We run car-body lines with our own maintenance crew, and every repair is on our budget.
For the next lines we need a six-axis spot-welding robot on a pedestal, complete with the supply lines to its gun.

1. We will take 800 a year.
2. It carries a 210 kg gun whose centre of mass lies 200 mm beyond the face it bolts to. The wrist centre reaches 2,655 mm from the vertical axis.
3. The three main axes reach at least 80 degrees/s, the three wrist axes 100 degrees/s.
4. It swings at least 160 degrees each way about the vertical. The wrist bends 110 degrees each way; forearm and tool each roll 300 degrees each way.
5. It repeats a position within ±0.5 mm.
6. Our guns fit ISO 9409-1-125-6-M10.
7. The gun needs weld power (500 V, 55 A r.m.s., two poles and earth), four cooling-water hoses, two air hoses and eight signal cores. The lines must live with weld spatter, and leaking water must not reach the robot's electrical sockets.
8. The robot's own foot stands 1.1 to 1.4 m above the floor. The pedestal may cover 1.55 × 1.35 m of floor, where there is a steel bed to weld to.
9. Without its pedestal the robot weighs at most 1.4 t. A truck must lift it in one piece, on forks of 150 × 50 mm that spread to 900 mm between centres.
10. When power fails, the arm stays where it is and the robot still knows its position.
11. If control fails at full speed, load and reach, each main axis still stops mechanically, with its structure and drives fit for further use.
12. Any motor can be changed without taking the arm apart.
13. Power, brake and encoder cables from our 400 V cabinet plug in at the back. No cable may fit another's socket.

**Design reasoning**

**What 210 kg does at full stretch**

The links follow from the reach. The shoulder stands 312 mm in front of the vertical axis J1, the lower arm is 1,075 mm long, and the wrist centre lies 1,280 mm ahead of the elbow and 225 mm above it. With the lower arm tilted 76 degrees, 312 + 1,075 × sin 76° + √(1,280² + 225²) = 2,655 mm.

The gun's centre is then 558 mm beyond the wrist centre: 235 to the flange, 123 for a hose spool and the 200 asked. It loads the wrist with 210 × 9.81 × 0.558 = 1,150 N m, the elbow J3 with 3,800 N m and the shoulder J2 with 6,000 N m. With the arm's own weight I estimate 5,600 N m at J3 and 11,900 N m at J2.

**Halving the shoulder's load**

One 30 N m servo motor through a ratio of 261 at 80% efficiency holds 30 × 261 × 0.8 = 6,260 N m (I rate it at 6,250), about half of what J2 needs. A motor twice as strong would do, but it would burn current just to hold the arm up. A gas balancer is compact, but it leaks and needs refilling, and the plant pays for that.

I choose three nested steel springs in a cast barrel behind the shoulder. They pull on a 215 mm crank of the lower arm. Together they give about 74 N/mm: 15 kN with the arm upright and 30 kN at 76 degrees, where the lever is 214 mm and the help 6,300 N m. The worst remainder, near 36 degrees, is an estimated 6,200 N m. That is a thin margin.

The springs are 54SiCrV6 at 1,800 MPa, to be wound in alternate hands so that their coils cannot interlock. Between upright and 76 degrees the outer one's stress swings from about 400 to 820 MPa; the other two swing about as far, and the fatigue life of all three must be worked out before release. The rod's 19.5 mm thread relief carries 30,000 / 299 = 100 MPa. Bronze bushes, 40 mm in bore and 20 long, work in pairs at 30,000 / (2 × 40 × 20) = 19 MPa and have grease nipples.

**A hollow column for the cables**

Cables outside the column would snag in a half turn each way, so they rise through J1. Its reducer is hollow and holds a pipe of 80 mm bore, with acetal bell mouths of 15 mm radius. The bundles twist over at least 800 mm, or 180 / 0.8 = 225 degrees a metre at most. Many robot cables are rated for only 180, so these must be chosen for it.

The motor therefore stands 165 mm off the axis. Its 24 teeth drive a centre gear of 108, and with the reducer's 42 the ratio is 189.

**Three wrist motors at the elbow**

Motors at the wrist would shorten the gear train. But two of them, 12 kg each, would add 2 × 12 × 9.81 × 1.28 = 300 N m at J3, and would need motor cables across the forearm's roll. I put all three at the elbow, and three concentric splined shafts carry their motion forward. The price is more gears, and software that turns the J5 motor with J4, and the J6 motor with both.

A 12 N m motor through the J4 reducer's 65 alone gives 620 N m. A spur pair of 31 and 80 teeth lifts this to 1,600. Its 111 mm centres also make room for the motors: their 130 mm flanges stand 6.7 mm apart at the closest. The J5 and J6 shafts turn the corner through mitre gears.

**Reducers as the joints**

Each axis turns on a bought two-stage cycloidal reducer, whose own bearings carry the next link; at J5 a ball bearing on the far side helps. Separate bearings would make every hub wider. Links are clamped by rings of class 12.9 screws. At J2, twelve M16 at 118 kN each, on a 110 mm radius with friction of 0.15, hold 23,000 N m against a peak of 12,250. By the same sum every reducer joint holds at least 1.6 times its peak torque.

**Castings, and where aluminium pays**

At 800 a year cored sand castings suit the large bodies. Weldments would need many seams round bearing seats, and permanent moulds for such cored iron bodies are hard to justify. Seats get 3 mm of stock.

The base is cast iron. Turret, lower arm, elbow and wrist bodies are ductile iron. The lower arm is a box with 14 mm walls; where a core hole cuts its rear wall, the full 11,900 N m gives about 22 MPa, and three times that, 66 MPa, at the hole's edge. Ductile iron endures about 180, so stiffness rules. The forearm hangs far out and is aluminium A356. Its 160/136 mm tube sees 16 MPa from the gun (3.04 kN m / 192,000 mm³).

Spur gears are turned and hobbed in 16MnCr5, case-hardened and ground. Brackets are laser-cut sheet. The pedestal is a welded S235 box with 10 mm walls; its top is faced under the feet after welding.

**Stopping a runaway swing**

A fixed stop at J1 would cost part of the half turn. Instead a lug on the turret pushes a sliding dog along a trough in the base. At 183 degrees a mild-steel tube on the dog's end meets the casting and folds. An estimated 100 kN over 46 mm absorbs the 4.6 kJ of the laden arm.

J2 and J3 have polyurethane buffers, J5 has iron lugs, and J4 and J6 have software limits only.

**Lines to a rolling wrist**

Six 10 mm hoses, three 25 mm² weld cores and a screened signal cable run over the forearm in sleeves. They hang in free loops at J4 and J6. Trumpets of 45 mm radius and a spool with a 100 mm core limit their bend. The aluminium spool repeats the ISO face for the gun.

In the base an iron wall parts the sockets from the hoses. The three sockets differ in size.

**Building and servicing it**

J1's reducer and centre gear go under the turret on the bench, and the turret goes on to the base. Then follow the lower arm, the balancer (closed under a press), the elbow, the gear stack, the forearm and the wrist. The cross shafts go in with their gears and bearings on. The gun's lines come last.

A motor comes off by four screws, and where it has a pinion, that passes out through the casting. The J4 and J5 pinions slide through the teeth of the gears behind their own, which are first jogged into line. The arm, or at the wrist the gun, must be propped before any motor but J1's is drawn, because the brake goes with it. A loose prop can slip, so J2 and J3 need bolt-on locks that hold the full load either way, and the gun a stand; their strength is to be worked out.

**Check against the brief**

1. Volume: processes chosen for 800 a year; not costed.
2. Load and reach: 2,655 mm is met. Holding is to be tested: on estimated masses J2 needs 6,200 of its 6,250 N m and J3 5,600 of 6,000.
3. Speed: the ratios allow 90 degrees/s or more on the main axes and 120 or more at the wrist. J3's motor then runs at 95 / 6 × 251 = 3,970 rpm of its 4,000. But lifting the gun at full stretch at 80 degrees/s takes up to 6,200 × 1.4 / 0.8 = 10.9 kW at J2 and 5,600 × 1.4 / 0.8 = 9.8 kW at J3, above each motor's rated 5.5 kW, so speed under full load is to be tested. At 100 degrees/s the gun alone takes 1,150 × 1.75 / 0.8 = 2.5 kW at J4 or J5, all that their motors are rated for. If the motors can't give this for a whole lift, those axes need stronger ones.
4. Range: met by the joints, with 180, 125 and 360 degrees. Near a full turn the hose loops flex more tightly than is advised for constant work, so daily programs should stay well inside it. Whether the 300 degrees asked are far enough inside is still open: the bend there must be calculated, and the loops or trumpets enlarged if it is too tight.
5. Repeatability: to be tested. J6 has the longest gear train.
6. Gun face: met, with six M10 threads on a 125 mm circle, an 80 mm recess and a 10 mm pin hole.
7. Gun supply: met in number and rating, with four water and two air hoses, eight signal cores, and weld cores for 600 V or more in plugs for 690 V and 135 A. In the base the wall keeps leaks from the sockets; its cable hatch is sealed by foam and split grommets. Outside, the supply manifold stands only 75 mm beside them, so the flange of its bracket runs on between the two as a splash wall, 174 mm out from the panel. The elbow carries both the water block and four motors' plugs, so a wall of 2 mm sheet, 100 mm high, stands between them on the tray, under the tray's own screws. Leaks in all three places are to be tested, as are spatter and the life of the loops.
8. Pedestal: met, 1,230 mm high on 1,370 × 1,210 mm.
9. Lifting: estimated 1,240 kg, to be weighed. The pockets open 180 × 70 mm at 850 mm centres, which suits the forks. The arm must be folded back to bring the weight over them; balance is to be tested.
10. Power failure: position is kept by battery-backed absolute encoders; met. The arm is held by spring-closed brakes, of which J2's must hold 6,200 / 261 = 24 N m; to be tested.
11. Runaway: J1 misses the target so far. A motor still driving at 4,500 N m adds 0.6 kJ that the tube is not sized for. At J1's peak of 12,000 N m, with the dog 322 mm from the axis, the same stroke needs 4.6 / 0.046 + 12 / 0.322 = 137 kN. A thicker tube can give that, but the dog, the lug and the 20 mm of iron behind the tube must then bear it too. A longer tube at 100 kN must fold by 4.6 / (100 - 37) = 0.073 m, for which the trough is too short. So tube, dog and trough must be sized together, for the swing and the motor's peak torque, and then crash-tested. The turret's rim overhangs the dog's keeper by 13 mm, so changing a tube must be tried. J2 and J3 miss the target: their stops aren't made for a full-speed impact. Peak drive torque alone puts 12,250 / 0.222 / 1,963 = 28 MPa on J2's 50 mm buffer, which polyurethane isn't shown to bear. Folding stops must replace their buffers, sized for swing, weight and motor; J2's must fold past 76 degrees, all of which the reach needs, yet halt the arm before the balancer's springs close solid.
12. Motors: met for J1, whose 65 mm pinion lifts out through a 70 mm hole. The others also come off with the arm whole, but they miss the target until there are locks and a stand that surely hold what their brakes held. Drawing the J4 and J5 pinions through other gears is to be tested.
13. Cabinet plugs: met, with housings 16B, 24B and 6B, whose screws are 103, 130 and 70 mm apart.

One more weak spot is the J1 pinion, which meshes 144 mm from its motor's face. The motor's bearing load needs its maker's consent.

The model that follows doesn't have the main axes' new stops yet, nor the locks and the gun stand. These hold up its release, as do the open sums for the springs' life and the hoses' bend; stronger motors do so only if the holding or the lifting test fails.

design.py (build123d, millimetres) builds the pieces and their assembly, and ends with product, the parts list, where each made piece names the folder of its shop programs. Its other words: bodies: what moves as one, the first standing still; joins: how the copies of a body hold; joints: a tree, each at 0 in the pose drawn; stops: copies that meet at the end of a range; loops: pins that close a linkage; couples: gears, screws, belts and cables; followers: pushed along until they touch; springs: their two ends; order: each copy with the way it comes from, and how far; show: about six seconds of the product at work; stands: false if it is held, hung or bolted down; mounted: what a wall, door or bench holds; pushed: stays until it is moved on; yearly: how many are made in a year; spec: the ratings, loads, sizes and flows of such a product; drives: what moves each axis; tools: tool points with their payload; harnesses: wires and cables with their ends, holds and runs, cut to length; tolerances: datums, sizes and fits that matter, by piece. Part 1 of 5:

FILE: design.py
"""Six-axis spot-welding robot, 210 kg at 2655 mm, with its dress pack, on a welded pedestal."""

import math
from functools import cache
from typing import NamedTuple

from build123d import *


# ---------------------------------------------------------------- axes
# Sizes are in the robot's frame: z = 0 under the base, J1 on the z axis, the arm reaching to -x.
SHOULDER_OFFSET, SHOULDER_HEIGHT = 312, 670
LOWER_ARM, ELBOW_OFFSET, FOREARM, WRIST = 1075, 225, 1280, 235
J2 = (-SHOULDER_OFFSET, SHOULDER_HEIGHT)
J3 = (J2[0], J2[1] + LOWER_ARM)
J5 = (J3[0] - FOREARM, J3[1] + ELBOW_OFFSET)
# J3 is measured from the lower arm; the controller measures it from the level, 360 in all, and narrows it with J2
RANGES = {"J1": [-180, 180], "J2": [-60, 76], "J3": [-80, 144], "J4": [-360, 360], "J5": [-125, 125], "J6": [-360, 360]}
STOCK = 3  # on machined faces of castings
PLAY, PLAY_RATE = 0.08, 0.0004  # off the diameter of spigots and pins, and more for each mm of it
BOND, BUSH_TIGHT = 0.03, 0.09  # gap for retaining compound; interference of the bronze bushes, whose bores close by about as much
TIGHT = 0.012  # interference of bearing rings on ground seats
PILOT_PLAY, SPIGOT_PLAY = 0.02, 0.1  # off the motors' pilots and the large spigots that set a gear's centres
LEAD_IN, DRILLED_R = 0.5, 10  # smaller holes are drilled, and have no lead-in
EDGE_BREAK = 0.5  # on cut edges that a hand meets
DOWEL_PLAY, DOWEL_POSITION = 0.03, 0.035  # wrist body, gear cover and side plate slip over their dowels; the zone in which a reamed hole lies
BACKLASH, MITRE_BACKLASH, SPLINE_PLAY = 0.04, 0.04, 0.03  # off each tooth: of spur gears in modules, of mitre gears and of splined shafts in mm
KEY_H, CHIP_ROOM = 3.3, 8  # depth of a DIN 6885 keyway, and the bore beyond it
BUFFER_D, BUFFER_H, BUFFER_STUD, OVERRUN = 50, 20, 10, 3  # the hard stops of J1, J2 and J3 lie 3 degrees past the soft limits
TOOLING_D = 9.5  # holes that large castings are clamped through for machining

# ---------------------------------------------------------------- pedestal
FLOOR_T, FLOOR_MARGIN = 30, 300
FLOOR_CORNER_R = 2
PEDESTAL_L, PEDESTAL_W, PEDESTAL_H, PEDESTAL_X = 770, 610, 1200, 40
PEDESTAL_WALL, PEDESTAL_TOP_T = 10, 30
FOOT_FACE_D, FOOT_FACE_DEPTH = 220, 2  # the top is faced under each foot after welding
WALL_H = PEDESTAL_H - PEDESTAL_TOP_T + FOOT_FACE_DEPTH
WALL_Z = WALL_H / 2 - PEDESTAL_H
WALL_LENGTHS = {"Pedestal side": PEDESTAL_L, "Pedestal end": PEDESTAL_W - 2 * PEDESTAL_WALL}
RIB_W, RIB_X = 100, 185  # the ribs stand under the feet
ROOT_FACE, BEVEL_ANGLE = 2, 45  # the walls are bevelled and welded right through to the top, then ground flush
VENTS = [(-200, 0), (200, 0)]  # they let the air out while the box is welded, and are then plugged
MOUNT_Z = FLOOR_T + PEDESTAL_H

# ---------------------------------------------------------------- base and J1
FOOT_L, FOOT_W, FOOT_T, FOOT_CORNER = 690, 610, 35, 22
FOOT_BOLTS = [(sx * x, sy * y) for sx in (1, -1) for sy in (1, -1) for x, y in ((265, 215), (215, 265))]
PAD_L, PAD_W = 170, 130
FEET = [(sx * (FOOT_L - PAD_L) / 2, sy * (FOOT_W - PAD_W) / 2) for sx in (1, -1) for sy in (1, -1)]
FOOT_DOWELS, FOOT_DOWEL_D = [(-300, -200), (-300, 200)], 16
J1_R, DECK_UNDER, DECK_SEAT, DECK_TOP = 232, 175, 203, 206
BASE_CONE = [(0, 8), (302, 8), (300, FOOT_T), (J1_R + 1, 160), (J1_R, DECK_TOP), (0, DECK_TOP)]
BASE_ROOM = [(0, -10), (283, -10), (280, FOOT_T), (214, 156), (200, DECK_UNDER - STOCK), (0, DECK_UNDER - STOCK)]
DUCT_W, DUCT_H, BASE_WALL = 340, 180, 18
PANEL_X, BOX_W, BOX_H = 440, 480, 218
BOX_PLAN = [(328, -160), (372, -BOX_W / 2), (PANEL_X + STOCK, -BOX_W / 2), (PANEL_X + STOCK, BOX_W / 2), (372, BOX_W / 2), (328, 160)]
PANEL_W, PANEL_H, PANEL_T, PANEL_R, PANEL_Z = 464, 204, 4, 6, 110
WINDOW_W, WINDOW_H, WINDOW_R = 410, 160, 10
GASKET_T, GASKET_SQUEEZED = 2, 1.6
BOX_FLOOR, PARTITION_X, PARTITION_T, GROMMET_D = 24, 244, 12, 40  # the connector box is walled off from the hoses
# A gland plate shuts a hatch in that wall. It carries the clamps of both motor harnesses, and comes out with them through the connector box
GLAND_W, GLAND_H, GLAND_T, GLAND_Z, GLAND_BOLTS, GLAND_BOSS_D = 296, 122, 4, 92, (138, 40), 18
HATCH_W, HATCH_H, FOAM_W, FOAM_T, FOAM_SQUEEZED = 228, 98, 254, 6, 4
# Place and screw pitch of the bulkhead housings 16B, 24B and 6B to EN 175301-801: no cable fits another's socket
SOCKETS, SOCKET_W, SOCKET_RIM = {"Panel socket": (115, 103), "Arm socket": (-115, 130), "Encoder socket": (178, 70)}, 34, 9
BOARD_L, BOARD_W, BOARD_T, STANDOFF = 120, 80, 1.6, 12
BOARD_HOLES = [(x, y) for x in (-55, 55) for y in (-35, 35)]
ENCODER_PLUGS = {"J1": (34, 14), "J2": (34, -6), "J3": (-20, 22), "J4": (-42, 22), "J5": (-20, -4), "J6": (-42, -4)}
SIGNAL_PLUG, BATTERY_PLUG, BATTERY_LEAD = (16, -31), (-22, -31), (0, 62)
ENCODER_PINS = [("+5V", "red"), ("GND", "black"), ("VBAT", "orange"), ("GND", "grey"), ("{}SD+", "white"), ("{}SD-", "blue"), ("SCREEN", "drain")]
SIGNAL_PINS = ["VIN", "GND", "GND", *(net.format(j) for j in ENCODER_PLUGS for net, _ in ENCODER_PINS[4:6]), "SCREEN"]
CLAMP_X, CLAMP_Z, CLAMP_SHELF_W, HARNESS_Y = 205, 100, 216, 56
GLAND_X = PARTITION_X + PARTITION_T + FOAM_SQUEEZED
HOOD_L, HOOD_H, HOSE_PORT_Z = 230, 196, 95
TABLE_R, TABLE_UNDER, TABLE_TOP = 280, 285, 350
DATUM_AT, DATUM_D, DATUM_Z = (0, 252), 22, 161  # at J1's zero a vee gauge lies against a pin of the turret and one of the base
STRIKER_IN, STRIKER_OUT, STRIKER_W, STRIKER_Z, STRIKER_ROOT_W = 286, 328, 40, 253, 110
# The turret's striker pushes a dog along a trough in the base, so that J1 passes 180 degrees each way before it stops
DOG_X, DOG_Z, DOG_W, DOG_H, DOG_PLAY, DOG_POST = 322, 178, 60, 101, 0.5, (40, 36, 3)
DOG_TRAVEL = round(((STRIKER_W + DOG_POST[1]) / 2 + STRIKER_OUT * math.sin(math.radians(OVERRUN))) / math.cos(math.radians(OVERRUN)))
# A soft steel tube on each end of the dog folds against the casting, and is then replaced: 100 kN over 46 mm take the 4.6 kJ of the laden arm at full reach and speed
CRUSH_D, CRUSH_WALL, CRUSH_L, CRUSH_SEAT, CRUSH_STROKE = 40, 3, 69, 4, 46
TROUGH_W, TROUGH_L, TROUGH_H, TROUGH_R = DOG_W + 2 * DOG_PLAY, DOG_W + 2 * (CRUSH_L - CRUSH_SEAT + DOG_TRAVEL), 52, 10.5
KEEPER_W, KEEPER_L, KEEPER_T, KEEPER_Z = 110, 330, 20, DOG_Z + TROUGH_H
KEEPER_BOLTS = [(x, y) for x in (-41, 41) for y in range(-120, 121, 40)]
J1_CARRIER_D, J1_SPIGOT_D, J1_CARRIER_R, J1_CASE_R = 372, 402, 150, 218
J1_MODULE, CENTRE_TEETH, J1_PINION_TEETH, J1_REDUCTION = 2.5, 108, 24, 42
J1_MOTOR, J1_MOTOR_Z = (0, J1_MODULE * (CENTRE_TEETH + J1_PINION_TEETH) / 2), 446
CENTRE_GEAR_Z, CENTRE_GEAR_W, CENTRE_BOLT_R, CENTRE_BEARING_Z = 291, 22, 78, 318
PIPE_D, PIPE_BORE, PIPE_FLANGE_D, PIPE_FLANGE_T, PIPE_SEAL_Z = 90, 80, 128, 8, 334.5
PIPE_L = TABLE_TOP - DECK_UNDER + 2
BELL_BORE, BELL_R, BELL_H, BELL_SHANK, BELL_BOLT_R = 74, 15, 16, 30, 57.5  # an acetal bell mouth covers each rim of the pipe

# ---------------------------------------------------------------- turret and balancer
J2_RING_R, J2_FACE_Y, J2_MOTOR_Y = 190, -95, 72
DRUM_PADS = (76, 112)
J2_RING = [(54, J2_MOTOR_Y + STOCK), (88, J2_MOTOR_Y + STOCK), (88, 56), (122, 54), (126, 46), (150, 42), (156, 24), (182, 22), (J2_RING_R, 14), (J2_RING_R, J2_FACE_Y - STOCK),
           (134, J2_FACE_Y - STOCK), (134, -52), (168, -46), (168, -6), (138, 2), (128, 20), (104, 26), (84, 44), (54, 46)]
BALANCER_Y, TRUNNION, CRANK = -200, (317, 628), 215
BALANCER_TILT = math.degrees(math.atan2(J2[1] - TRUNNION[1], TRUNNION[0] - J2[0]))
ROD_PIN = (CRANK * math.cos(math.radians(BALANCER_TILT)), -CRANK * math.sin(math.radians(BALANCER_TILT)))
ROD_REACH = math.dist(J2, TRUNNION) - CRANK
EAR_GAP, EAR_T, EAR_R = 304, 30, 50
THRUST_PAD_D, THRUST_PAD_H, SIDE_PLAY = 58, 3, 0.5  # milled pads inside both forks, on which the collars of the bronze bushes run
EAR_OUT, EAR_IN = BALANCER_Y - EAR_GAP / 2 - EAR_T, BALANCER_Y + EAR_GAP / 2 + EAR_T
OUTER_EAR = [(-112, 296), (270, 296), (272, 440), (361, 604), (287, 668), (100, 490), (20, 474), (-132, 528), (-172, 418), (-112, 396)]
INNER_EAR = [(-250, 330), (268, 330), (268, 468), (345, 590), (340, 672), (76, 726), (-170, 752), (-250, 600)]
WALL_SADDLE_Z = 700  # high above the pipe, so that the lines twist over a long way
EAR_WINDOW = [(-75, 340), (112, 340), (112, 592), (-75, 592)]
PLATFORM = [(-198, -190), (-196, -320), (-150, -330), (-150, -455), (190, -455), (190, -380), (280, -380), (280, 30), (0, 30)]
TURRET_TOOLING = [(-128, -432), (78, -432), (-170, -262), (258, -190)]
LEG = [(TABLE_TOP - 30, [(-262, -92), (-110, -60), (-100, 215), (-190, 196), (-272, 60)]), (525, [(-400, -88), (-215, -60), (-245, 50), (-340, 62), (-400, 30)])]
LEG_ROOM = [(TABLE_TOP, [(-258, -66), (-80, -36), (-80, 160), (-196, 150), (-266, 50)]), (525, [(-374, -63), (-196, -36), (-210, 18), (-327, 36), (-377, 20)])]
LEG_WINDOW = (-42, 32, 374, 440)  # y from, to, z from, to
POCKET_L, POCKET_W, POCKET_H, POCKET_WALL, POCKET_Z, POCKET_PAD_Y = 118, 200, 90, 10, 363, 268
POCKETS = [(-45, EAR_OUT, 180), (200, EAR_OUT, 180), (-133, POCKET_PAD_Y, 0), (144, POCKET_PAD_Y, 0)]
STOP_R, STOP_Y, LUG_IN, LUG_R = 222, (-66, -77), 196, 248
ARM_LUGS = (133, 42)
TURRET_LUGS = (ARM_LUGS[0] + RANGES["J2"][1] + OVERRUN, ARM_LUGS[1] + RANGES["J2"][0] - OVERRUN)
BARREL_R, BARREL_REAR, BARREL_FRONT, BARREL_FLOOR = 140, -160, 337, 305
BARREL_FEET = [(x, z) for x in (88, -88) for z in (208, -36)]  # it is laid down on them
HEAD_R, HEAD_W, HEAD_T, LID_T = 162, 284, 67, 18
LID_JACKS = [(-70, 0), (70, 0)]  # for the bolts that hold the springs while the rod is unpinned; they also vent the barrel
PISTON_D, PISTON_RIM, PISTON_Z, CUP_H, CUP_T = 230, 14, -139, 41, 25
ROD_Z = PISTON_Z + CUP_H
# Outside, wire, active coils, free length. Together 74 N/mm: 15 kN with the arm upright, 30 kN and 6.3 kN m at 76 degrees
SPRINGS = {"Outer spring": (230, 22, 7, 635), "Middle spring": (178, 17, 10, 680), "Inner spring": (136, 14, 12.5, 620)}
SPRING_GRADE = "54SiCrV6 to EN 10089, peeled bar, quenched and tempered to 1800 MPa"
SPRING_FITTED, SPRING_STEP, SPRING_PLAY = BARREL_FLOOR - PISTON_Z, 5, 2  # each spring is centred by a step of the plate and one of the barrel's floor
GUIDE_SEAT, GUIDE_L, GUIDE_D, GUIDE_COLLAR_D, GUIDE_COLLAR_T = 336, 31, 56, 76, 10
ROD_D, ROD_THREAD, EYE_R, EYE_W, EYE_NECK, EYE_LAND_D = 45, 24, 42, 48, 68, 44  # the bushes are pressed up to a land in the eye
PIN_D, PIN_HEAD_D, PIN_HEAD_T, PIN_BOLT_R, BUSH_D, BUSH_L = 40, 95, 11, 35, 48, 20  # grease enters the eye between its two bushes
BUSH_COLLAR_D, BUSH_COLLAR_T = THRUST_PAD_D, 2.5
FORK_GAP, CLEVIS_GAP = EAR_GAP - 2 * THRUST_PAD_H, EYE_W + 2 * (BUSH_COLLAR_T + SIDE_PLAY)
BARREL_W = FORK_GAP - 2 * (BUSH_COLLAR_T + SIDE_PLAY)
CLEVIS_OUT, CLEVIS_IN = -256, -148
PIN_LENGTHS = {"Trunnion pin": EAR_T + THRUST_PAD_H + BUSH_L + 2, "Rod pin": 97}

# ---------------------------------------------------------------- lower arm, about J2
ARM_FACE, ARM_PAD, ARM_WALL = -330, -336, 14
# height, front, rear, outer face, inner face, the two creases of the front face, how far the front falls back to its outer and inner edge
ARM_ROWS = [(12, -189, 186, -232, -102, (-110, -222), 2, 1), (95, -189, 132, -268, -102, (-130, -258), 3, 2), (165, -192, 90, ARM_FACE, -102, (-160, -296), 8, 6),
            (240, -195, 78, ARM_FACE, -106, (-190, -252), 9, 13), (300, -198, 70, ARM_FACE, -126, (-211, -215), 8, 19), (372, -200, 60, ARM_FACE, -150, (-212, -216), 4, 24),
            (760, -203, 58, ARM_FACE, -196, (-210, -214), 2, 8), (880, -188, 86, ARM_FACE, -222, (-260, -264), 3, 8), (1062, -158, 150, ARM_FACE, -255, (-314, -318), 1, 2)]
J2_HUB_R, J2_HUB_FACE, J3_HUB_FACE = 192, -203, -320
J2_HUB = [(0, -99), (J2_HUB_R - 3, -99), (J2_HUB_R, -102), (J2_HUB_R, -224), (176, -242), (0, -242)]
J2_DISH = [(0, -188), (83, -188), (94, J2_HUB_FACE), (130, J2_HUB_FACE), (152, -244), (166, -340), (0, -340)]
J2_POCKET = [(0, -90), (171, -90), (168, -150), (150, -159), (84, -159), (72, -171), (0, -171)]
J3_HUB = [(0, -252), (158, -252), (162, -256), (162, -326), (153, -335), (0, -335)]
J3_DISH = [(0, -286), (46, -286), (64, J3_HUB_FACE), (122, J3_HUB_FACE), (144, -336), (144, -345), (0, -345)]
J3_RELIEF = [(0, -264), (56, -264), (68, -252), (158, -252), (186, -212), (0, -212)]
ARM_PORTS, ARM_PORT_L, ARM_PORT_W = [((-76, 362), 115), ((-88, 742), 90)], 130, 56
CLIP_BOSS = (-165, 398)
ARM_BOSSES = [(-153, 884), (-165, 772), CLIP_BOSS, (-162, 200)]
ARM_STRIPS = [(-176, -133, 180, 412), (-123, -83, 848, 930), (-10, 48, 731, 900)]  # beds for the hoses: x from, to, z from, to
CORE_HOLES, CORE_HOLE_D = [(-250, 440), (-262, 690)], 64

# ---------------------------------------------------------------- elbow, about J3
J3_FACE_Y, J3_MOTOR_Y = -185, -40
J3_STOP_R, J3_STOP_Y, J3_STRIKER, J3_STRIKER_W = 200, -181, 277, 44  # a lug inside the lower arm meets two buffers on the elbow
ELBOW_LUGS = (J3_STRIKER + RANGES["J3"][1] + OVERRUN, J3_STRIKER + RANGES["J3"][0] - OVERRUN)
J3_LUG_SPAN, J3_LUG_FACE = (J3_STOP_R - 27, J3_STOP_R + 27), J3_STRIKER_W / 2 + BUFFER_H
J3_LUG_TOP, ELBOW_GATE = J3_STOP_Y - BUFFER_D / 2, (26, 20)  # a pad for the ingate on one lug
J3_BARREL = [(54, J3_MOTOR_Y - 2), (128, J3_MOTOR_Y - 2), (134, -48), (138, -116), (165, -124), (165, J3_FACE_Y - STOCK), (122, J3_FACE_Y - STOCK),
             (122, -130), (118, -76), (108, -68), (54, -68)]
GEARBOX_REAR, GEARBOX_FRONT, GEARBOX_R, GEARBOX_WALL, GEAR_ROOM = -140, -260, 150, 18, 89
CHIN = [(-246, 130), (-232, 20), (-205, -40), (-140, -112), (-98, -116), (-98, 80), (-146, 84), (-150, 130)]
CHIN_ROOM = [(-229, 116), (-217, 22), (-192, -32), (-133, -98), (-80, -101), (-80, 62), (-160, 68), (-163, 116)]
CHEEK = [(-212, 15), (-212, 172), (-160, 222), (-150, 252), (-6, 252), (-6, 190), (40, 120), (0, 0)]
CHEEK_Y, CHEEK_T = -150, 24
JUNCTION = [(-273, 60), (-271, -22), (-180, -117), (-104, -119), (-104, 60)]
GEAR_CASE_PORT = (-55, 185)
ELBOW_TOOLING = {"Y": [(-58, 173), (-100, 160), (-176, -30)], "X": [GEAR_CASE_PORT, (20, 42)]}
JUNCTION_Y, JUNCTION_H, JUNCTION_WALL = 56, 74, 5
JUNCTION_BOLTS = [(-222, 20), (-140, -100), (-120, 44)]
TRAY_Z, LEDGES, POST_Z, POST_X, BRACKET_T = 252, (-136, -20), 380, -358, 6

# ---------------------------------------------------------------- wrist drive; z runs forward from the wrist motors' face
DRIVE_MODULE, DRIVE_TEETH, PINION_TEETH, DRIVE_GEAR_W = 2, 80, 31, 16
DRIVE_CENTRES = DRIVE_MODULE * (DRIVE_TEETH + PINION_TEETH) / 2
MOTOR_ANGLES = {"J4": 118, "J5": 38, "J6": -38}
GEAR_Z = {"J4": 68, "J5": 46, "J6": 24}
SPLINES = {"J4": 56, "J5": 36, "J6": 16}  # teeth, module 1
SHAFT_STOCK = {"J4": (65, 47), "J5": (42.4, 26.4), "J6": (22, 0)}
# Each shaft is located at one end only, and floats 2 mm in the spline at its other
SPLINE_SPANS = {"J4": [(88, 109), (813, 836)], "J5": [(62, 77), (1080, 1095)], "J6": [(80, 101), (1110, 1122)]}
SHAFT_ENDS, FLOAT = {j: (rear[0], front[1]) for j, (rear, front) in SPLINE_SPANS.items()}, 2
J5_SHAFT_NOSE = 3.5  # this shaft goes in with the wrist body, and its nose finds the gear's hub unseen
HUB_SPLINES = {"J4": (86, 120), "J5": (64, 86), "J6": (74, 110)}
STACK_Z, WAVE_H, WAVE_T = 9, 2, 0.4  # the three gears and their bearings are one stack, which a wave spring holds against the forearm's bearing
RUN_OUT, PINION_START, PINION_SEAT = 11, 8, 65
NEEDLE_BORE, NEEDLE_D, NEEDLE_W = 20, 28, 16
NEEDLE_SPACER_L, NEEDLE_SPACER_BORE = 32, 24  # two needle bearings, held apart, carry the J6 shaft's overhung mitre gear
NEEDLE_SPAN = (SHAFT_ENDS["J5"][1] - 2 * NEEDLE_W - NEEDLE_SPACER_L, SHAFT_ENDS["J5"][1])
NEEDLE_SEATS = (NEEDLE_SPAN[0], NEEDLE_SPAN[1] - NEEDLE_W)
THRUST_T, THRUST_WASHER_T, END_PLAY = 4, 2, 0.05  # they locate the J6 shaft at both ends of the needle bearings
CIRCLIPS = {15: (14.3, 1.1, 1, 2.2), 38: (36, 1.85, 1.75, 4.2)}  # DIN 471, by shaft: the groove's diameter and width, the ring's thickness and breadth

# ---------------------------------------------------------------- forearm; z runs forward from its rear face
FOREARM_L, FOREARM_R, FOREARM_FLANGE_T, FOREARM_BOLT_R, FOREARM_SPIGOT_D = 754, 80, 24, 134, 184
FOREARM_SKIN = [(GEARBOX_R, -8), (GEARBOX_R, 20), (146, FOREARM_FLANGE_T + 2), (116, FOREARM_FLANGE_T + 2), (110, 34), (86, 86), (FOREARM_R, 104), (FOREARM_R, 664),
                (85, 682), (106, 712), (113, 718), (113, FOREARM_L + STOCK)]
FOREARM_SEAL, FOREARM_SEAL_Z, WASHER_T = (72, 95, 10), 696, 4  # a wall with a lip seal keeps the J4 reducer's grease at its gears
FOREARM_ROOM = [(90, FOREARM_L + STOCK), (90, 710), (86, 706), (44.5, 706), (44.5, 690), (73, 690), (68, 664), (68, 104), (74, 80), (94, 36), (88, 28), (42, 28), (42, -8)]
FOREARM_PADS, FOREARM_PAD_TOP, FOREARM_PORT_Z, FOREARM_PORT_R = (190, 400, 610), -88, 716, 114
SLEEVE_Z, SLEEVE_L, SLEEVE_W, SLEEVE_R, SLEEVE_T, SLEEVE_BOLTS = 96, 450, 200, 73, 2, (40, 410)

# ---------------------------------------------------------------- wrist, about its centre
J4_OUT_X, J5_FACE_Y, J6_FACE_X, CROSS_X = 204, 76, -165, -110
NECK_FLANGE_T, NECK_FOOT_R, WRIST_DOWEL_D, WRIST_DOWEL_L = 17, 66, 10, 24  # two dowels share J4's torque with the screws
DOWEL_SLOT_W, DOWEL_SLOT_L = WRIST_DOWEL_D + DOWEL_PLAY, 12  # the register centres the wrist, so the dowels stand in radial slots
NECK_BACK = J4_OUT_X - NECK_FLANGE_T - STOCK
# The neck's waist and the bevel of its flange clear the tilt housing and the J6 reducer as far as the J5 stop
NECK = [(0, 0), (53, 0), (53, 40), (45.5, 56), (45.5, 70), (51, 88), (59, 160), (60, 177), (NECK_FOOT_R, NECK_BACK), (84, NECK_BACK), (97, NECK_BACK + 10),
        (97, J4_OUT_X + 4), (0, J4_OUT_X + 4)]
# One degree past each soft limit of J5, a lug of the tilt housing lies flat against a block on the wrist body
J5_STOP_ANGLE, J5_STOP_Y, J5_STOP_SIDE = RANGES["J5"][1] + 1, (44, 74), 45
J5_BLOCK_SPAN, J5_LUG_SPAN, J5_LUG_ROOT = (74, 118), (124, 102), 32
TILT_SEAL, TILT_BEARING_Y, TILT_BOSS_D, TILT_BOSS_Y, KNUCKLE_Y = (85, 100, 6), -63, 118, -53, -51  # a lip seal shuts the gear case at the J5 pivot
NECK_ROOM = [(0, 0), (45, 0), (45, 40), (28, 60), (28, 86), (40, 100), (49, 165), (49, 220), (0, 220)]
KNUCKLE = [(0, -76), (45.5, -76), (45.5, KNUCKLE_Y - STOCK), (55, KNUCKLE_Y - STOCK), (60, -49), (60, 36), (72, 46), (98, 50), (103, 55), (103, J5_FACE_Y + STOCK), (0, J5_FACE_Y + STOCK)]
KNUCKLE_ROOM = [(0, -80), (25, -80), (25, -43), (44, -43), (50, -37), (50, 61), (77, 61), (77, 90), (0, 90)]
WRIST_PAD_Y, CASE_IN, CASE_OUT, COVER_T = -120, -62, -98, 20
CASE = [(J6_FACE_X + 6, -86), (-10, -86), (78, -66), (78, 66), (-10, 86), (J6_FACE_X + 6, 86)]
CASE_CORNERS = (14, 100, 56, 56, 100, 14)
CASE_PADS, CASE_PAD_Z = [(-33, -83), (-99, -83)], 90
CASE_ROOM = [(-143, -36), (0, -60), (59, -51), (59, 51), (0, 60), (-143, 36)]
COVER_BOLTS = [(x, s * z) for s in (1, -1) for x, z in ((-132, 68), (-66, 71), (0, 71), (62, 36))]
COVER_DOWELS, COVER_DOWEL_D, SIDE_DOWEL_D = [(-99, 70), (32, -64)], 6, 12
SIDE_PLATE_R, SIDE_PLATE_T, SIDE_PILOT, CAP_R, CAP_T = 100, 22, 4, 72, 3
SIDE_BOLTS, SIDE_DOWELS = ([(-136, z) for z in row] for row in ((-63, -21, 0, 21, 63), (-42, 42)))
CROSS_MODULE, CROSS_TEETH, IDLER_TEETH, CROSS_GEAR = 2, 27, 28, (76, 96)
CROSS_BEARINGS, CROSS_SPLINE, MITRE_PASSAGE = (47, 99), (18, 31), 56  # a cross shaft goes in with its mitre gear and bearings on
IDLER_BEARING_Z, IDLER_FOOT_D, IDLER_FOOT_T = 78, 56, 8
MITRE_MODULE, MITRES = 2.5, {"J5": (32, 49, 70, 46), "J6": (20, 17, 41, 34)}  # teeth, bore from, to, hub
SHIM_T = {"J5": 2, "J6": 1}  # a shim, ring or washer behind each mitre gear is chosen to set its backlash
J5_BEARING_X = MITRES["J5"][2] + SHIM_T["J5"]
FLANGE_D, FLANGE_T, FLANGE_R, FLANGE_RECESS = 160, 28, 62.5, 80  # ISO 9409-1-125-6-M10
SPOOL_L, SPOOL_D, SPOOL_T, SPOOL_CORE = 123, 200, 18, 100
SPOOL_FOOT_T, SPOOL_BOSS_D, SPOOL_BOSS_T, SPOOL_FILLET = 20, 142, 26, 4
TOOL_BOX_AT, COUPLING_TOP, HANGER_SADDLE_AT = (130, -200), -14, (104, -122)


class Motor(NamedTuple):
    square: float
    length: float
    flange: float
    pilot: float
    bolt: int
    bolt_r: float
    shaft: float
    shaft_l: float
    key: float
    cap: float
    cap_l: float


class Reducer(NamedTuple):
    """z = 0 on the case's mounting face, the output toward +z. Bolt rings are size, radius, count."""
    case: float
    case_l: float
    spigot: float
    spigot_l: float
    out: float
    out_z: float
    bore: float
    case_bolts: tuple
    case_grip: float
    out_bolts: tuple
    ratio: float


class Sheet(NamedTuple):
    """Sheet metal seen along an axis: the corners of its middle line, its thickness and inner bend radius."""
    axis: str
    path: list
    t: float
    r: float = 0


MAIN_MOTOR = Motor(174, 219, 18, 114.3, 12, 100, 35, 79, 10, 76, 30)
WRIST_MOTOR = Motor(130, 148, 11, 110, 8, 72.5, 24, 55, 8, 66, 40)
REDUCERS = {
    "J2": Reducer(325, 45, 274, 40, 250, 70, 56, (12, 150, 16), 30, (16, 110, 12), 261),
    "J3": Reducer(304, 62, 250, 35, 226, 73, 56, (12, 139, 16), 30, (16, 92, 12), 251),
    "J4": Reducer(230, 54, 186, 30, 174, 62, 72, (10, 103, 12), 25, (10, 77, 12), 65),
    "J5": Reducer(205, 30, 160, 18, 146, 38, 50, (8, 91, 12), 18, (10, 52, 12), 65),
    "J6": Reducer(190, 36, 140, 12, 128, 42, 28, (8, 83, 12), 19, (8, 50, 12), 41),
}
BEARINGS = {"61822": (110, 140, 16), "61816": (80, 100, 10), "6012": (60, 95, 18), "61810": (50, 65, 7), "61908": (40, 62, 12), "61905": (25, 42, 9),
            "6206": (30, 62, 16), "6004": (20, 42, 12), "6002": (15, 32, 9)}
# ISO 4762: pitch, head, key, clearance hole, counterbore
METRIC = {3: (0.5, 5.5, 2.5, 3.4, 6.5), 4: (0.7, 7, 3, 4.5, 8), 5: (0.8, 8.5, 4, 5.5, 10), 6: (1, 10, 5, 6.6, 11), 8: (1.25, 13, 6, 9, 15), 10: (1.5, 16, 8, 11, 18),
          12: (1.75, 18, 10, 13.5, 20), 16: (2, 24, 14, 17.5, 26), 20: (2.5, 30, 17, 22, 36), 24: (3, 36, 19, 26, 40)}
CORD, GROOVE = 3, 2.4  # O-rings are squeezed by a fifth
J1_SEAL, OUTPUT_SEALS = 410, {"J2": 180, "J3": 145, "J4": 118, "J5": 68, "J6": 68}  # bores of the O-rings inside the bolt circles

# ---------------------------------------------------------------- dress pack brackets
LINER_W, LINER_H, SADDLE_L, SADDLE_T, SADDLE_BOLTS = 54, 52, 44, 2, [(-42, 0), (42, 0)]
# Where the J4 and J6 loops swing to and fro, the saddle holds a split trumpet, whose flare limits their bend
TRUMPET_R, TRUMPET_ANGLE, TRUMPET_WALL, TRUMPET_BORE, INSERT_D, INSERT_L = 45, 80, 3, 37, 45, 24
WELD_PLUG_D, WELD_PLUG_L, WELD_THREAD, WELD_THREAD_L = 48, 56, 32, 10  # the weld cores end in sealed plugs, whose rings screw into their sockets
CONNECTOR_AT, CONNECTOR_ENDS, COUPLER_AT, COUPLER_ENDS = (-12, 93), {"-Z": -12, "+Z": 60}, (36, 93), {"-Z": -16, "+Z": 16}
PORT_PITCH = 24  # of hose fittings, which are 20 across at most
# On the tool coupling a wall parts the six hoses from the weld socket, which lies in an open step, and the signal socket
GUN_PORTS = [(k * PORT_PITCH - 50, z) for k in range(3) for z in (13 + PORT_PITCH, 13)]
GUN_WALL, GUN_WELD_AT, GUN_SIGNAL_AT, GUN_STEP, COUPLING_BACK = (9, 12), (37, 16), (53, 46), COUPLING_TOP - 54, 54
WELD_BOX_L, WELD_BOX_W, WELD_BOX_H = 130, 120, 84
SERVICE_Y, SERVICE_X, SERVICE_TOP = 400, (380, 620), 272
SHIELD_T, SPLASH_T, GUIDE_Z, CARRIER_TOP = 4, 2, 89, 146
HALF = BRACKET_T / 2
SHEETS = {
    "Saddle": Sheet("Y", [(-51, 1), (-28, 1), (-28, LINER_H + 1), (28, LINER_H + 1), (28, 1), (51, 1)], SADDLE_T, 2),
    "Forearm sleeve": Sheet("Z", [(0.5, -99), (99, -99), (99, 99), (0.5, 99)], SLEEVE_T, SLEEVE_R),
    "Clamp shelf": Sheet("Y", [(CLAMP_X - GLAND_X - SADDLE_L / 2, HALF), (-HALF, HALF), (-HALF, 37)], BRACKET_T, 6),
    "Service tray": Sheet("X", [(-133, HALF), (-300 - HALF, HALF), (-300 - HALF, 126)], BRACKET_T, 6),
    "Splash wall": Sheet("X", [(-182, SPLASH_T / 2), (-134, SPLASH_T / 2), (-134, 100)], SPLASH_T, 2),
    "Bulkhead": Sheet("Y", [(50, HALF), (HALF, HALF), (HALF, 124)], BRACKET_T, 6),
    "Hose fence": Sheet("Y", [(50, HALF), (HALF, HALF), (HALF, 100)], BRACKET_T, 6),
    "Hose post": Sheet("Y", [(170, HALF), (-HALF, HALF), (-HALF, -255)], BRACKET_T, 6),
    "Hose carrier": Sheet("X", [(-186, -66), (WRIST_PAD_Y - HALF, -66), (WRIST_PAD_Y - HALF, CARRIER_TOP - HALF), (60, CARRIER_TOP - HALF)], BRACKET_T, 6),
    "Wrist guide": Sheet("X", [(-HALF, -38), (-HALF, -GUIDE_Z), (-107, -GUIDE_Z), (-107, 92)], BRACKET_T, 6),
    "Service bracket": Sheet("X", [(HALF, -120), (HALF, -HALF), (158 - HALF, -HALF), (158 - HALF, 50)], BRACKET_T, 6),
    "Service cover": Sheet("X", [(-1, -98), (-1, -1), (-199, -1), (-199, -50)], 2, 2),
}


# ================================================================ places
def spot(axis, level, at=(0, 0)):
    """The point at a level along an axis; at is (y, z) for X, (x, z) for Y and (x, y) for Z."""
    u, v = at
    return Vector({"X": (level, u, v), "Y": (u, level, v), "Z": (u, v, level)}[axis[-1]])


def way(axis):
    return spot(axis, -1 if axis[0] == "-" else 1)


def on(axis, level, at=(0, 0), turn=0):
    """The place of a piece whose own z points along a signed axis."""
    return Location(Plane(spot(axis, level, at), x_dir=spot(axis, 0, (1, 0)), z_dir=way(axis))) * Rot(0, 0, turn)


def polar(r, angle, about=(0, 0)):
    return about[0] + r * math.cos(math.radians(angle)), about[1] + r * math.sin(math.radians(angle))


def circle_of(r, count, start=None):
    return [polar(r, (180 / count if start is None else start) + 360 * k / count) for k in range(count)]


def grid(u, v):
    return [(su * u, sv * v) for su in (1, -1) for sv in (1, -1)]


def rectangle(u0, u1, v0, v1):
    return [(u0, v0), (u1, v0), (u1, v1), (u0, v1)]


def centred(length, width, at=(0, 0)):
    return rectangle(at[0] - length / 2, at[0] + length / 2, at[1] - width / 2, at[1] + width / 2)


def clipped(length, width, corner, at=(0, 0)):
    """A rectangle with its corners cut off."""
    u, v = length / 2, width / 2
    half = [(u, corner - v), (u, v - corner), (u - corner, v), (corner - u, v)]
    return [(at[0] + s * a, at[1] + s * b) for s in (1, -1) for a, b in half]


def slip(d):
    return round(d - PLAY - PLAY_RATE * d, 2)


def z_of(place):
    return Plane(place).z_dir


def stepped(outside, inside=None):
    """The section of a turned piece from level, diameter, level, ... outside and inside, with a lead-in on every outer edge."""
    def line(steps):
        return [(steps[k] / 2, steps[k + side]) for k in range(1, len(steps), 2) for side in (-1, 1)]

    corners, section = line(outside) + line(inside or (outside[0], 0, outside[-1]))[::-1], []
    for k, here in enumerate(corners):
        back, forth = Vector(corners[k - 1]) - Vector(here), Vector(corners[(k + 1) % len(corners)]) - Vector(here)
        if here[0] > (0 if k < len(outside) - 1 else DRILLED_R) and forth.cross(back).Z > 0 and min(back.length, forth.length) > 1.8 * LEAD_IN:
            section += [tuple(Vector(here) + side.normalized() * LEAD_IN)[:2] for side in (back, forth)]
        else:
            section.append(here)
    return section


def grooved(section, d, start):
    """A section with a circlip's groove in its diameter d."""
    floor, width = CIRCLIPS[d][:2]
    k = next(k for k, (_, z) in enumerate(section) if z > start)
    return [*section[:k], (d / 2, start), (floor / 2, start), (floor / 2, start + width), (d / 2, start + width), *section[k:]]


# ================================================================ features
CUT = Mode.SUBTRACT


def sketch_plane(axis, level):
    return {"X": Plane.YZ, "Y": Plane.XZ, "Z": Plane.XY}[axis].offset(-level if axis == "Y" else level)


def drawn(plane, outline, r=0):
    """A sketch of one outline; r rounds all corners, or each by its own radius."""
    radii = r if isinstance(r, (tuple, list)) else [r] * len(outline)
    with BuildSketch(plane) as sketch:
        add(Face(Wire.make_polygon(outline)))
        for radius in sorted(set(radii) - {0}):
            corners = [Vector(p) for p, own in zip(outline, radii) if own == radius]
            fillet([v for v in sketch.vertices() if any((Vector(v) - c).length < 1e-4 for c in corners)], radius)
    return sketch.sketch


def prism(axis, outline, start, end, r=0, mode=Mode.ADD):
    extrude(drawn(sketch_plane(axis, min(start, end)), outline, r), abs(end - start), dir=way(axis), mode=mode)


def turned(section, axis="Z", at=(0, 0), mode=Mode.ADD):
    """Revolves a section of (radius, level) about an axis."""
    radial = spot(axis, 0, (1, 0))
    revolve(drawn(Plane(spot(axis, 0, at), x_dir=radial, z_dir=radial.cross(way(axis))), section), Axis(spot(axis, 0, at), way(axis)), mode=mode)


def boss(axis, d, start, end, at=(0, 0), mode=Mode.ADD, bore=0):
    turned(rectangle(bore / 2, d / 2, start, end), axis, at, mode)


def lofted(rows, r=0, mode=Mode.ADD):
    loft([drawn(Plane.XY.offset(z), outline, r) for z, outline in rows], ruled=True, mode=mode)


def bent(sheet, start, end):
    """A strip of sheet, bent along its path."""
    path, sides = [Vector(p) for p in sheet.path], []
    runs = [(b - a).normalized() for a, b in zip(path, path[1:])]
    for side in (1, -1):
        for k in range(len(path))[::side]:
            before, after = runs[max(k - 1, 0)], runs[min(k, len(runs) - 1)]
            across = Vector(0, 0, 1).cross(before + after) / (1 + before.dot(after))
            turn = before.cross(after).Z * side
            sides.append((tuple(path[k] + across * side * sheet.t / 2)[:2], 0 if abs(turn) < 1e-9 else sheet.r + sheet.t * (turn < 0)))
    prism(sheet.axis, [p for p, _ in sides], start, end, [r for _, r in sides])


def tooth_half_angle(module, teeth, r, backlash):
    def involute(a):
        return math.tan(a) - a

    pressure = math.radians(20)
    base = module * teeth / 2 * math.cos(pressure)
    return math.degrees((math.pi / 2 - backlash / module) / teeth + involute(pressure) - involute(math.acos(min(1, base / r))))


def flank(module, teeth, backlash, heights):
    """(radius, half angle) of a tooth at heights above the pitch circle, in modules."""
    return [(r, tooth_half_angle(module, teeth, r, backlash)) for r in (module * (teeth / 2 + h) for h in heights)]


def spline_outline(teeth, root=-1.25, play=SPLINE_PLAY):
    side = flank(1, teeth, play, (root, 0, 1.05))
    return [polar(r, 360 * k / teeth + s * a) for k in range(teeth) for s in (-1, 1) for r, a in side[::-s]]


def cut_teeth(module, teeth, start, end):
    """Cuts the gaps of an involute gear; a tooth lies on +x."""
    side = flank(module, teeth, BACKLASH * module, (-1.25, -0.1, 1.05))
    flanks = [[(*polar(r, 360 * k / teeth + s * a), start) for r, a in side[::-s]] for k in range(teeth) for s in (-1, 1)]
    edges = [edge for k, arc in enumerate(flanks) for edge in (Edge.make_line(flanks[k - 1][2], arc[0]), Edge.make_three_point_arc(*arc))]
    cut_round(Wire(edges), side[2][0] + 0.4, start, end)


def cut_spline(teeth, start, end):
    cut_round(Wire.make_polygon([(*p, start) for p in spline_outline(teeth)]), teeth / 2 + 1.5, start, end)


def cut_round(outline, r, start, end):
    """Cuts away all between an outline and a circle round it."""
    extrude(Face(Wire.make_circle(r, Plane.XY.offset(start)), [outline]), end - start, dir=(0, 0, 1), mode=CUT)


def hub_outline(teeth):
    """The hub's teeth are short, to clear the fillets that the hob leaves in the shaft."""
    return spline_outline(teeth, -0.8, 0)


def key_outline(motor):
    return rectangle(0, motor.shaft / 2 + KEY_H, -motor.key / 2, motor.key / 2)


class Seat(NamedTuple):
    """A machined face or bore: its floor lies at level, and all is cut away within d for a height toward the signed axis, but for a spigot."""
    name: str
    axis: str
    level: float
    d: float
    height: float
    at: tuple = (0, 0)
    mouth: float = 0  # height of a bore's lead-in above the floor
    spigot: float = 0
    square: bool = False
    oblong: tuple = ()  # length, width and corner radius of a post that stays, or without d of a pocket; a slot has no corner radius

    def section(self):
        r, inner = self.d / 2, self.spigot / 2
        wall = [(r, self.mouth - LEAD_IN), (r + LEAD_IN, self.mouth), (r + LEAD_IN, self.height)] if self.mouth else [(r, self.height)]
        return [(inner, 0), (r, 0), *wall, (inner, self.height)]


class Hole(NamedTuple):
    """A hole that enters at a place and runs along its -z."""
    place: Location
    d: float
    depth: float
    tap: float = 0
    tap_depth: float = 0
    flat: bool = False
    ream: bool = False

    def section(self):
        r = self.d / 2
        mouth = [(self.tap / 2, 0), (self.tap / 2, -self.tap_depth), (r, -self.tap_depth)] if self.tap else [(r, 0)]
        return [(0, 0), *mouth, (r, -self.depth), (0, -self.depth - (0 if self.flat else 0.6 * r))]


def tapped(place, size, engaged):
    pitch = METRIC[size][0]
    return Hole(place, round(size - pitch + 0.01, 1), engaged + 4 * pitch, size, engaged + 2 * pitch)


@cache
def cutter(section):
    with BuildPart(mode=Mode.PRIVATE) as tool:
        turned(section)
    return tool.part


def seat_room(seat):
    if seat.square:
        return on(seat.axis, seat.level, seat.at) * Pos(-seat.d / 2, -seat.d / 2) * Solid.make_box(seat.d, seat.d, seat.height)
    if len(seat.oblong) == 2:
        with BuildPart(mode=Mode.PRIVATE) as room:
            with BuildSketch():
                SlotOverall(*seat.oblong)
            extrude(amount=seat.height)
        return Plane(spot(seat.axis, seat.level, seat.at), x_dir=spot(seat.axis, 0, (1, 0)), z_dir=way(seat.axis)) * room.part
    if seat.oblong:
        with BuildPart(mode=Mode.PRIVATE) as room:
            if seat.d:
                boss("Z", seat.d, 0, seat.height)
            prism("Z", centred(*seat.oblong[:2]), 0, seat.height, seat.oblong[2], CUT if seat.d else Mode.ADD)
        return on(seat.axis, seat.level, seat.at) * room.part
    return on(seat.axis, seat.level, seat.at) * cutter(tuple(seat.section()))


def machine(name):
    for seat in SEATS[name]:
        add(seat_room(seat), mode=CUT)


def drill(name):
    for flat in (True, False):
        if tools := [hole.place * cutter(tuple(hole.section())) for hole in holes_of(name) if hole.flat == flat]:
            add(tools, mode=CUT)


# ================================================================ layout
AT_J2, AT_J3, AT_J5 = (Pos(x, 0, z) for x, z in (J2, J3, J5))
AT_GASKET = on("+X", PANEL_X, (0, PANEL_Z))
AT_PANEL = AT_GASKET * Pos(0, 0, GASKET_SQUEEZED)
AT_BOARD = on("-X", PANEL_X + GASKET_SQUEEZED + PANEL_T - STANDOFF, (0, PANEL_Z))
AT_GLAND, AT_SHELF = on("+X", GLAND_X, (0, GLAND_Z)), Pos(GLAND_X, 0, CLAMP_Z)
AT_BALANCER = Location(Plane(spot("Y", BALANCER_Y, TRUNNION), x_dir=(0, 1, 0), z_dir=spot("Y", 0, polar(1, 180 - BALANCER_TILT))))
AT_DRIVE = AT_J3 * on("-X", GEARBOX_REAR, (0, ELBOW_OFFSET))
AT_FOREARM = AT_J3 * on("-X", GEARBOX_FRONT, (0, ELBOW_OFFSET))
AT_FLANGE = AT_J5 * on("-X", -WRIST)
AT_TRAY, AT_POST = AT_J3 * Pos(0, 0, TRAY_Z), AT_J3 * Pos(POST_X, 0, POST_Z)
AT_BULKHEAD = AT_TRAY * Pos(-152, -236, BRACKET_T)
AT_VALVES = AT_TRAY * Pos(-225, -236, BRACKET_T)
AT_MASTERING, AT_DATUM = on("-Z", TABLE_UNDER, DATUM_AT), on("+Z", DATUM_Z, DATUM_AT)
AT_DOG, AT_VENTS = Pos(DOG_X, 0, DOG_Z), [Pos(*at, FOOT_FACE_DEPTH) for at in VENTS]
AT_EARTH = on("+X", 386, (166, 46))
AT_SERVICE = Pos(0, BOX_W / 2, 172)
AT_HANGER = AT_J5 * on("+X", SPOOL_T - WRIST - SPOOL_L)
AT_WELD_BOX, AT_COUPLING = AT_SERVICE * Pos(535, 82, 0), AT_HANGER * Pos(*TOOL_BOX_AT, BRACKET_T)
AT_CONNECTOR, AT_COUPLER = (AT_BULKHEAD * on("-X", 0, at) for at in (CONNECTOR_AT, COUPLER_AT))
# The weld circuit's sockets from the base to the gun, and the earth studs: body, unit or casting, place
WELD_SOCKETS = [("frame", "Weld box", AT_WELD_BOX * on("-X", -WELD_BOX_L / 2, (26, 40))),
                *[("elbow", "Weld connector", AT_CONNECTOR * on(*end)) for end in CONNECTOR_ENDS.items()], ("flange", "Tool coupling", AT_COUPLING * on("+Y", GUN_STEP, GUN_WELD_AT))]
EARTH_STUDS = [("frame", "Base", AT_EARTH), ("frame", "Weld box", AT_WELD_BOX * on("-Y", -WELD_BOX_W / 2, (-45, 64))), ("lower arm", "Lower arm", AT_J2 * on("-Y", ARM_PAD, (-160, 300)))]
AT_REDUCER = {"J2": AT_J2 * on("-Y", J2_FACE_Y), "J3": AT_J3 * on("-Y", J3_FACE_Y), "J4": AT_FOREARM * Pos(0, 0, FOREARM_L),
              "J5": AT_J5 * on("+Y", J5_FACE_Y), "J6": AT_J5 * on("-X", J6_FACE_X)}

AT_OUTPUT = {j: at * Pos(0, 0, REDUCERS[j].out_z) for j, at in AT_REDUCER.items()}
AT_WRIST_DOWELS = [AT_OUTPUT["J4"] * Pos(*at) for at in circle_of(REDUCERS["J4"].out_bolts[1], 2, 0)]
MOTOR_AT = {j: polar(DRIVE_CENTRES, angle, (0, ELBOW_OFFSET)) for j, angle in MOTOR_ANGLES.items()}
ELBOW_GATE_AT = polar(58, ELBOW_LUGS[1] - 90, polar(194, ELBOW_LUGS[1]))
AT_MOTOR = {"J1": on("-Z", J1_MOTOR_Z, J1_MOTOR, 180), "J2": AT_J2 * on("-Y", J2_MOTOR_Y, turn=90), "J3": AT_J3 * on("-Y", J3_MOTOR_Y),
            **{j: AT_J3 * on("-X", GEARBOX_REAR, MOTOR_AT[j], turn) for j, turn in (("J4", 90), ("J5", 90), ("J6", 180))}}
SIDE_Y = J5_FACE_Y + REDUCERS["J5"].out_z - SIDE_PILOT
# Gears stand tooth in gap.
SHAFT_TURN = {"J4": 0, "J5": 0, "J6": 180 / MITRES["J6"][0]}
AT_SHAFT = {j: AT_DRIVE * Rot(0, 0, turn) for j, turn in SHAFT_TURN.items()}
AT_ROTOR = {**AT_MOTOR, "J1": AT_MOTOR["J1"] * Rot(0, 0, 180 / J1_PINION_TEETH),
            **{j: AT_J3 * on("-X", GEARBOX_REAR, MOTOR_AT[j], 180 - a + (180 - (a + SHAFT_TURN[j]) * DRIVE_TEETH) / PINION_TEETH) for j, a in MOTOR_ANGLES.items()}}
AT_INPUT = {**AT_REDUCER, "J2": AT_REDUCER["J2"] * Rot(0, 0, 90), **{j: AT_REDUCER[j] * Rot(0, 0, 180 / MITRES[j][0]) for j in MITRES}}
AT_CROSS = {"first cross shaft": AT_J5 * on("-Y", 0), "second cross shaft": AT_J5 * on("-Y", 0, (CROSS_X, 0), 180)}
AT_IDLER = AT_J5 * on("-Y", 0, (CROSS_X / 2, 0))
AT_LARGE_MITRE = {"J5 shaft": AT_J5 * on("+X", 0), "J5 input": AT_J5 * on("+Y", 0, turn=180 / MITRES["J5"][0])}
AT_SMALL_MITRE = {"J6 shaft": AT_J5 * on("+X", 0, turn=-SHAFT_TURN["J6"]), **AT_CROSS, "J6 input": AT_J5 * on("-X", CROSS_X, turn=SHAFT_TURN["J6"])}
AT_PINS = [on("-Y", EAR_OUT, TRUNNION), on("+Y", EAR_IN, TRUNNION), AT_J2 * on("-Y", CLEVIS_OUT, ROD_PIN)]
EYE_LOCK, EYE_NIPPLE = on("-Y", -EYE_W / 2, (0, -54)), on("-Y", -EYE_R)
AT_GUIDE, GUIDE_NIPPLE = AT_BALANCER * Pos(0, 0, GUIDE_SEAT), on("-Y", -GUIDE_COLLAR_D / 2, (0, GUIDE_COLLAR_T / 2))
AT_NIPPLES = [*[("turret", at * Pos(0, 0, PIN_HEAD_T)) for at in AT_PINS[:2]], ("rod", AT_BALANCER * Pos(0, 0, ROD_REACH) * EYE_NIPPLE),
              ("balancer", AT_GUIDE * GUIDE_NIPPLE)]
AT_POCKETS = [Pos(x, y, POCKET_Z) * Rot(0, 0, turn) for x, y, turn in POCKETS]
AT_SLEEVES = [AT_FOREARM * Pos(0, 0, SLEEVE_Z) * Rot(0, 0, turn) for turn in (0, 180)]
FOREARM_BOLTS = circle_of(FOREARM_BOLT_R, 12)
AT_BUFFERS = {body: [hub * on("-Y", y, turn=angle) * on(face, side * back, (r, 0)) for angle, y, face, side in zip(lugs, levels, ("-Y", "+Y"), (1, -1))]
              for body, hub, lugs, r, levels, back in (("turret", AT_J2, TURRET_LUGS, STOP_R, STOP_Y, BUFFER_H), ("elbow", AT_J3, ELBOW_LUGS, J3_STOP_R, [J3_STOP_Y] * 2, J3_LUG_FACE))}
CARRIES = {"J1": ("frame", "turret"), "J2": ("turret", "lower arm"), "J3": ("elbow", "lower arm"), "J4": ("elbow", "wrist"), "J5": ("wrist", "tilt"), "J6": ("tilt", "flange")}
MOTOR_BODY = {"J1": "turret", "J2": "turret", "J3": "elbow", "J4": "elbow", "J5": "elbow", "J6": "elbow"}
MAIN_AXES, WRIST_AXES = ("J1", "J2", "J3"), ("J4", "J5", "J6")

# Grease ports, an inlet and an outlet to each gear room: body, casting, place, depth. The one in front of the knuckle also lets a key reach the J6 shaft's screw.
PORTS = [("turret", "Turret-1", on("+Z", TABLE_TOP, (130, 90)), 34), ("turret", "Turret-1", on("+Z", TABLE_TOP, (120, -110)), 34),
         ("turret", "Turret-1", AT_J2 * on("+Y", 24, polar(162.5, 100)), 30), ("elbow", "Elbow housing-1", AT_J3 * on("+X", 138, (-96, 0)), 22),
         ("elbow", "Elbow housing-1", AT_J3 * on("+X", GEARBOX_REAR, GEAR_CASE_PORT), 20),
         ("lower arm", "Lower arm-1", AT_J2 * on("-Y", J2_DISH[0][1]), 17), ("lower arm", "Lower arm-1", AT_J3 * on("-Y", J3_DISH[0][1]), 22),
         ("wrist", "Wrist body-1", AT_J5 * on("-X", -60), 11), ("wrist", "Wrist body-1", AT_J5 * on("-Z", -60), 11),
         ("tilt", "Tilt housing-1", AT_J5 * on("+Y", 42, (CROSS_X, 0)), 13), ("tilt", "Tilt housing-1", AT_J5 * on("-Z", -40, (CROSS_X, 14)), 11),
         ("tilt", "Tilt housing-1", AT_J5 * on("+Z", CASE_PAD_Z, CASE_PADS[0]), 38), ("tilt", "Tilt housing-1", AT_J5 * on("-Z", -CASE_PAD_Z, CASE_PADS[1]), 48),
         ("elbow", "Elbow housing-1", AT_J3 * Pos(-178, 0, ELBOW_OFFSET) * Rot(-12, 0, 0) * Pos(0, 0, 134), 17),
         *[("elbow", "Forearm-1", AT_FOREARM * on(side, FOREARM_PORT_R * way(side).Y, (0, FOREARM_PORT_Z)), 25) for side in ("-Y", "+Y")]]
PLUG_D, PLUG_L = 12, 10


def seated(point, normal, along):
    return Location(Plane(point, x_dir=Vector(along).cross(Vector(normal)), z_dir=normal))


# Saddles: body, what they are screwed to, place (z off the seat, y along the lines), the liner's bore
SADDLES = {
    "base arm": ("frame", "Clamp shelf-1", seated((CLAMP_X, -HARNESS_Y, CLAMP_Z), (0, 0, -1), (-1, 0, 0)), 25),
    "base turret": ("frame", "Clamp shelf-1", seated((CLAMP_X, HARNESS_Y, CLAMP_Z), (0, 0, -1), (-1, 0, 0)), 21),
    "wall motors": ("turret", "Turret-1", seated((55, EAR_IN, WALL_SADDLE_Z), (0, 1, 0), (0, 0, 1)), 21),
    "wall hoses": ("turret", "Turret-1", seated((-55, EAR_IN, WALL_SADDLE_Z), (0, 1, 0), (0, 0, 1)), 35),
    "table": ("turret", "Turret-1", seated((-90, -180, TABLE_TOP + 30), (-2, -4, 5), (-1, -2, -2)), 25),
    "ear": ("turret", "Turret-1", seated((-152, -330, 473), (-110, 0, 40), (40, 0, 110)), 25),
    "front": ("turret", "Turret-1", seated((-408, -111, 400), (-1, 0, 0), (0, -1, 0)), 35),
    "arm foot": ("lower arm", "Lower arm-1", AT_J2 * seated((22, ARM_PAD, 180), (0, -1, 0), (0, 0, 1)), 42),
    "arm head": ("lower arm", "Lower arm-1", AT_J2 * seated((-68, ARM_PAD, 940), (0, -1, 0), (0, 0, 1)), 42),
    "hose foot": ("lower arm", "Lower arm-1", AT_J2 * seated((-104, ARM_PAD, 172), (0, -1, 0), (0, 0, 1)), 35),
    "hose head": ("lower arm", "Lower arm-1", AT_J2 * seated((78, ARM_PAD, 925), (0, -1, 0), (1, 0, 2)), 35),
    "elbow": ("elbow", "Service tray-1", AT_TRAY * seated((-54, -262, 0), (0, 0, -1), (0, 1, 0)), 25),
    "tray": ("elbow", "Service tray-1", AT_TRAY * seated((22, -300, 74), (0, 1, 0), (-1, 0, 0)), 35),
}
DARK_SADDLES = {
    "post": ("elbow", "Hose post-1", AT_POST * seated((-BRACKET_T, -116, -36), (-1, 0, 0), (0, 0, 1)), 35),
    "mast": ("elbow", "Hose mast-1", AT_POST * seated((-2 * BRACKET_T, 127, 145), (-1, 0, 0), (0, 0, -1)), 35),
    "carrier top": ("wrist", "Hose carrier-1", AT_J5 * seated((590, 8, CARRIER_TOP), (0, 0, 1), (-2, -1, 0)), 35),
    "carrier rear": ("wrist", "Hose carrier-1", AT_J5 * seated((365, WRIST_PAD_Y - BRACKET_T, 10), (0, -1, 0), (-1, 0, 0)), 35),
    "carrier front": ("wrist", "Hose carrier-1", AT_J5 * seated((305, WRIST_PAD_Y - BRACKET_T, 10), (0, -1, 0), (-1, 0, 0)), 35),
    "cuff": ("tilt", "Wrist shield-1", AT_J5 * seated((-146, CASE_OUT - COVER_T - SHIELD_T, 0), (0, -1, 0), (-1, 0, 0)), 35),
    "hanger": ("flange", "Hanger-1", AT_HANGER * seated((*HANGER_SADDLE_AT, BRACKET_T), (0, 0, 1), (0, -1, 0)), 35),
}
ALL_SADDLES = {**SADDLES, **DARK_SADDLES}
TRUMPETS = {key: DARK_SADDLES[key][2] * Rot(0, 0, turn) * on("-Y", 0, (0, LINER_H / 2)) for key, turn in (("carrier top", 0), ("cuff", 180))}
LINERS = {key: s for key, s in ALL_SADDLES.items() if key not in TRUMPETS}
LINER_BORES = sorted({s[3] for s in LINERS.values()})
BASE_SADDLES = ("base turret", "base arm")
GROMMETS = {SADDLES[key][3]: on("+X", GLAND_X, (side * HARNESS_Y, CLAMP_Z - LINER_H / 2)) for key, side in zip(BASE_SADDLES, (1, -1))}
SADDLE_COPY = {key: f"{name}-{k}" for name, table in (("Saddle", SADDLES), ("Dark saddle", DARK_SADDLES)) for k, key in enumerate(table, 1)}
LINER_COPY = {key: f"Liner {bore}-{k}" for bore in LINER_BORES for k, key in enumerate([key for key, s in LINERS.items() if s[3] == bore], 1)}
LINER_COPY |= {key: f"Trumpet liner-{k}" for k, key in enumerate(TRUMPETS, 1)}
CLIP_BORE, CLIP_H, CLIP_BOLT = 36, 23, 33
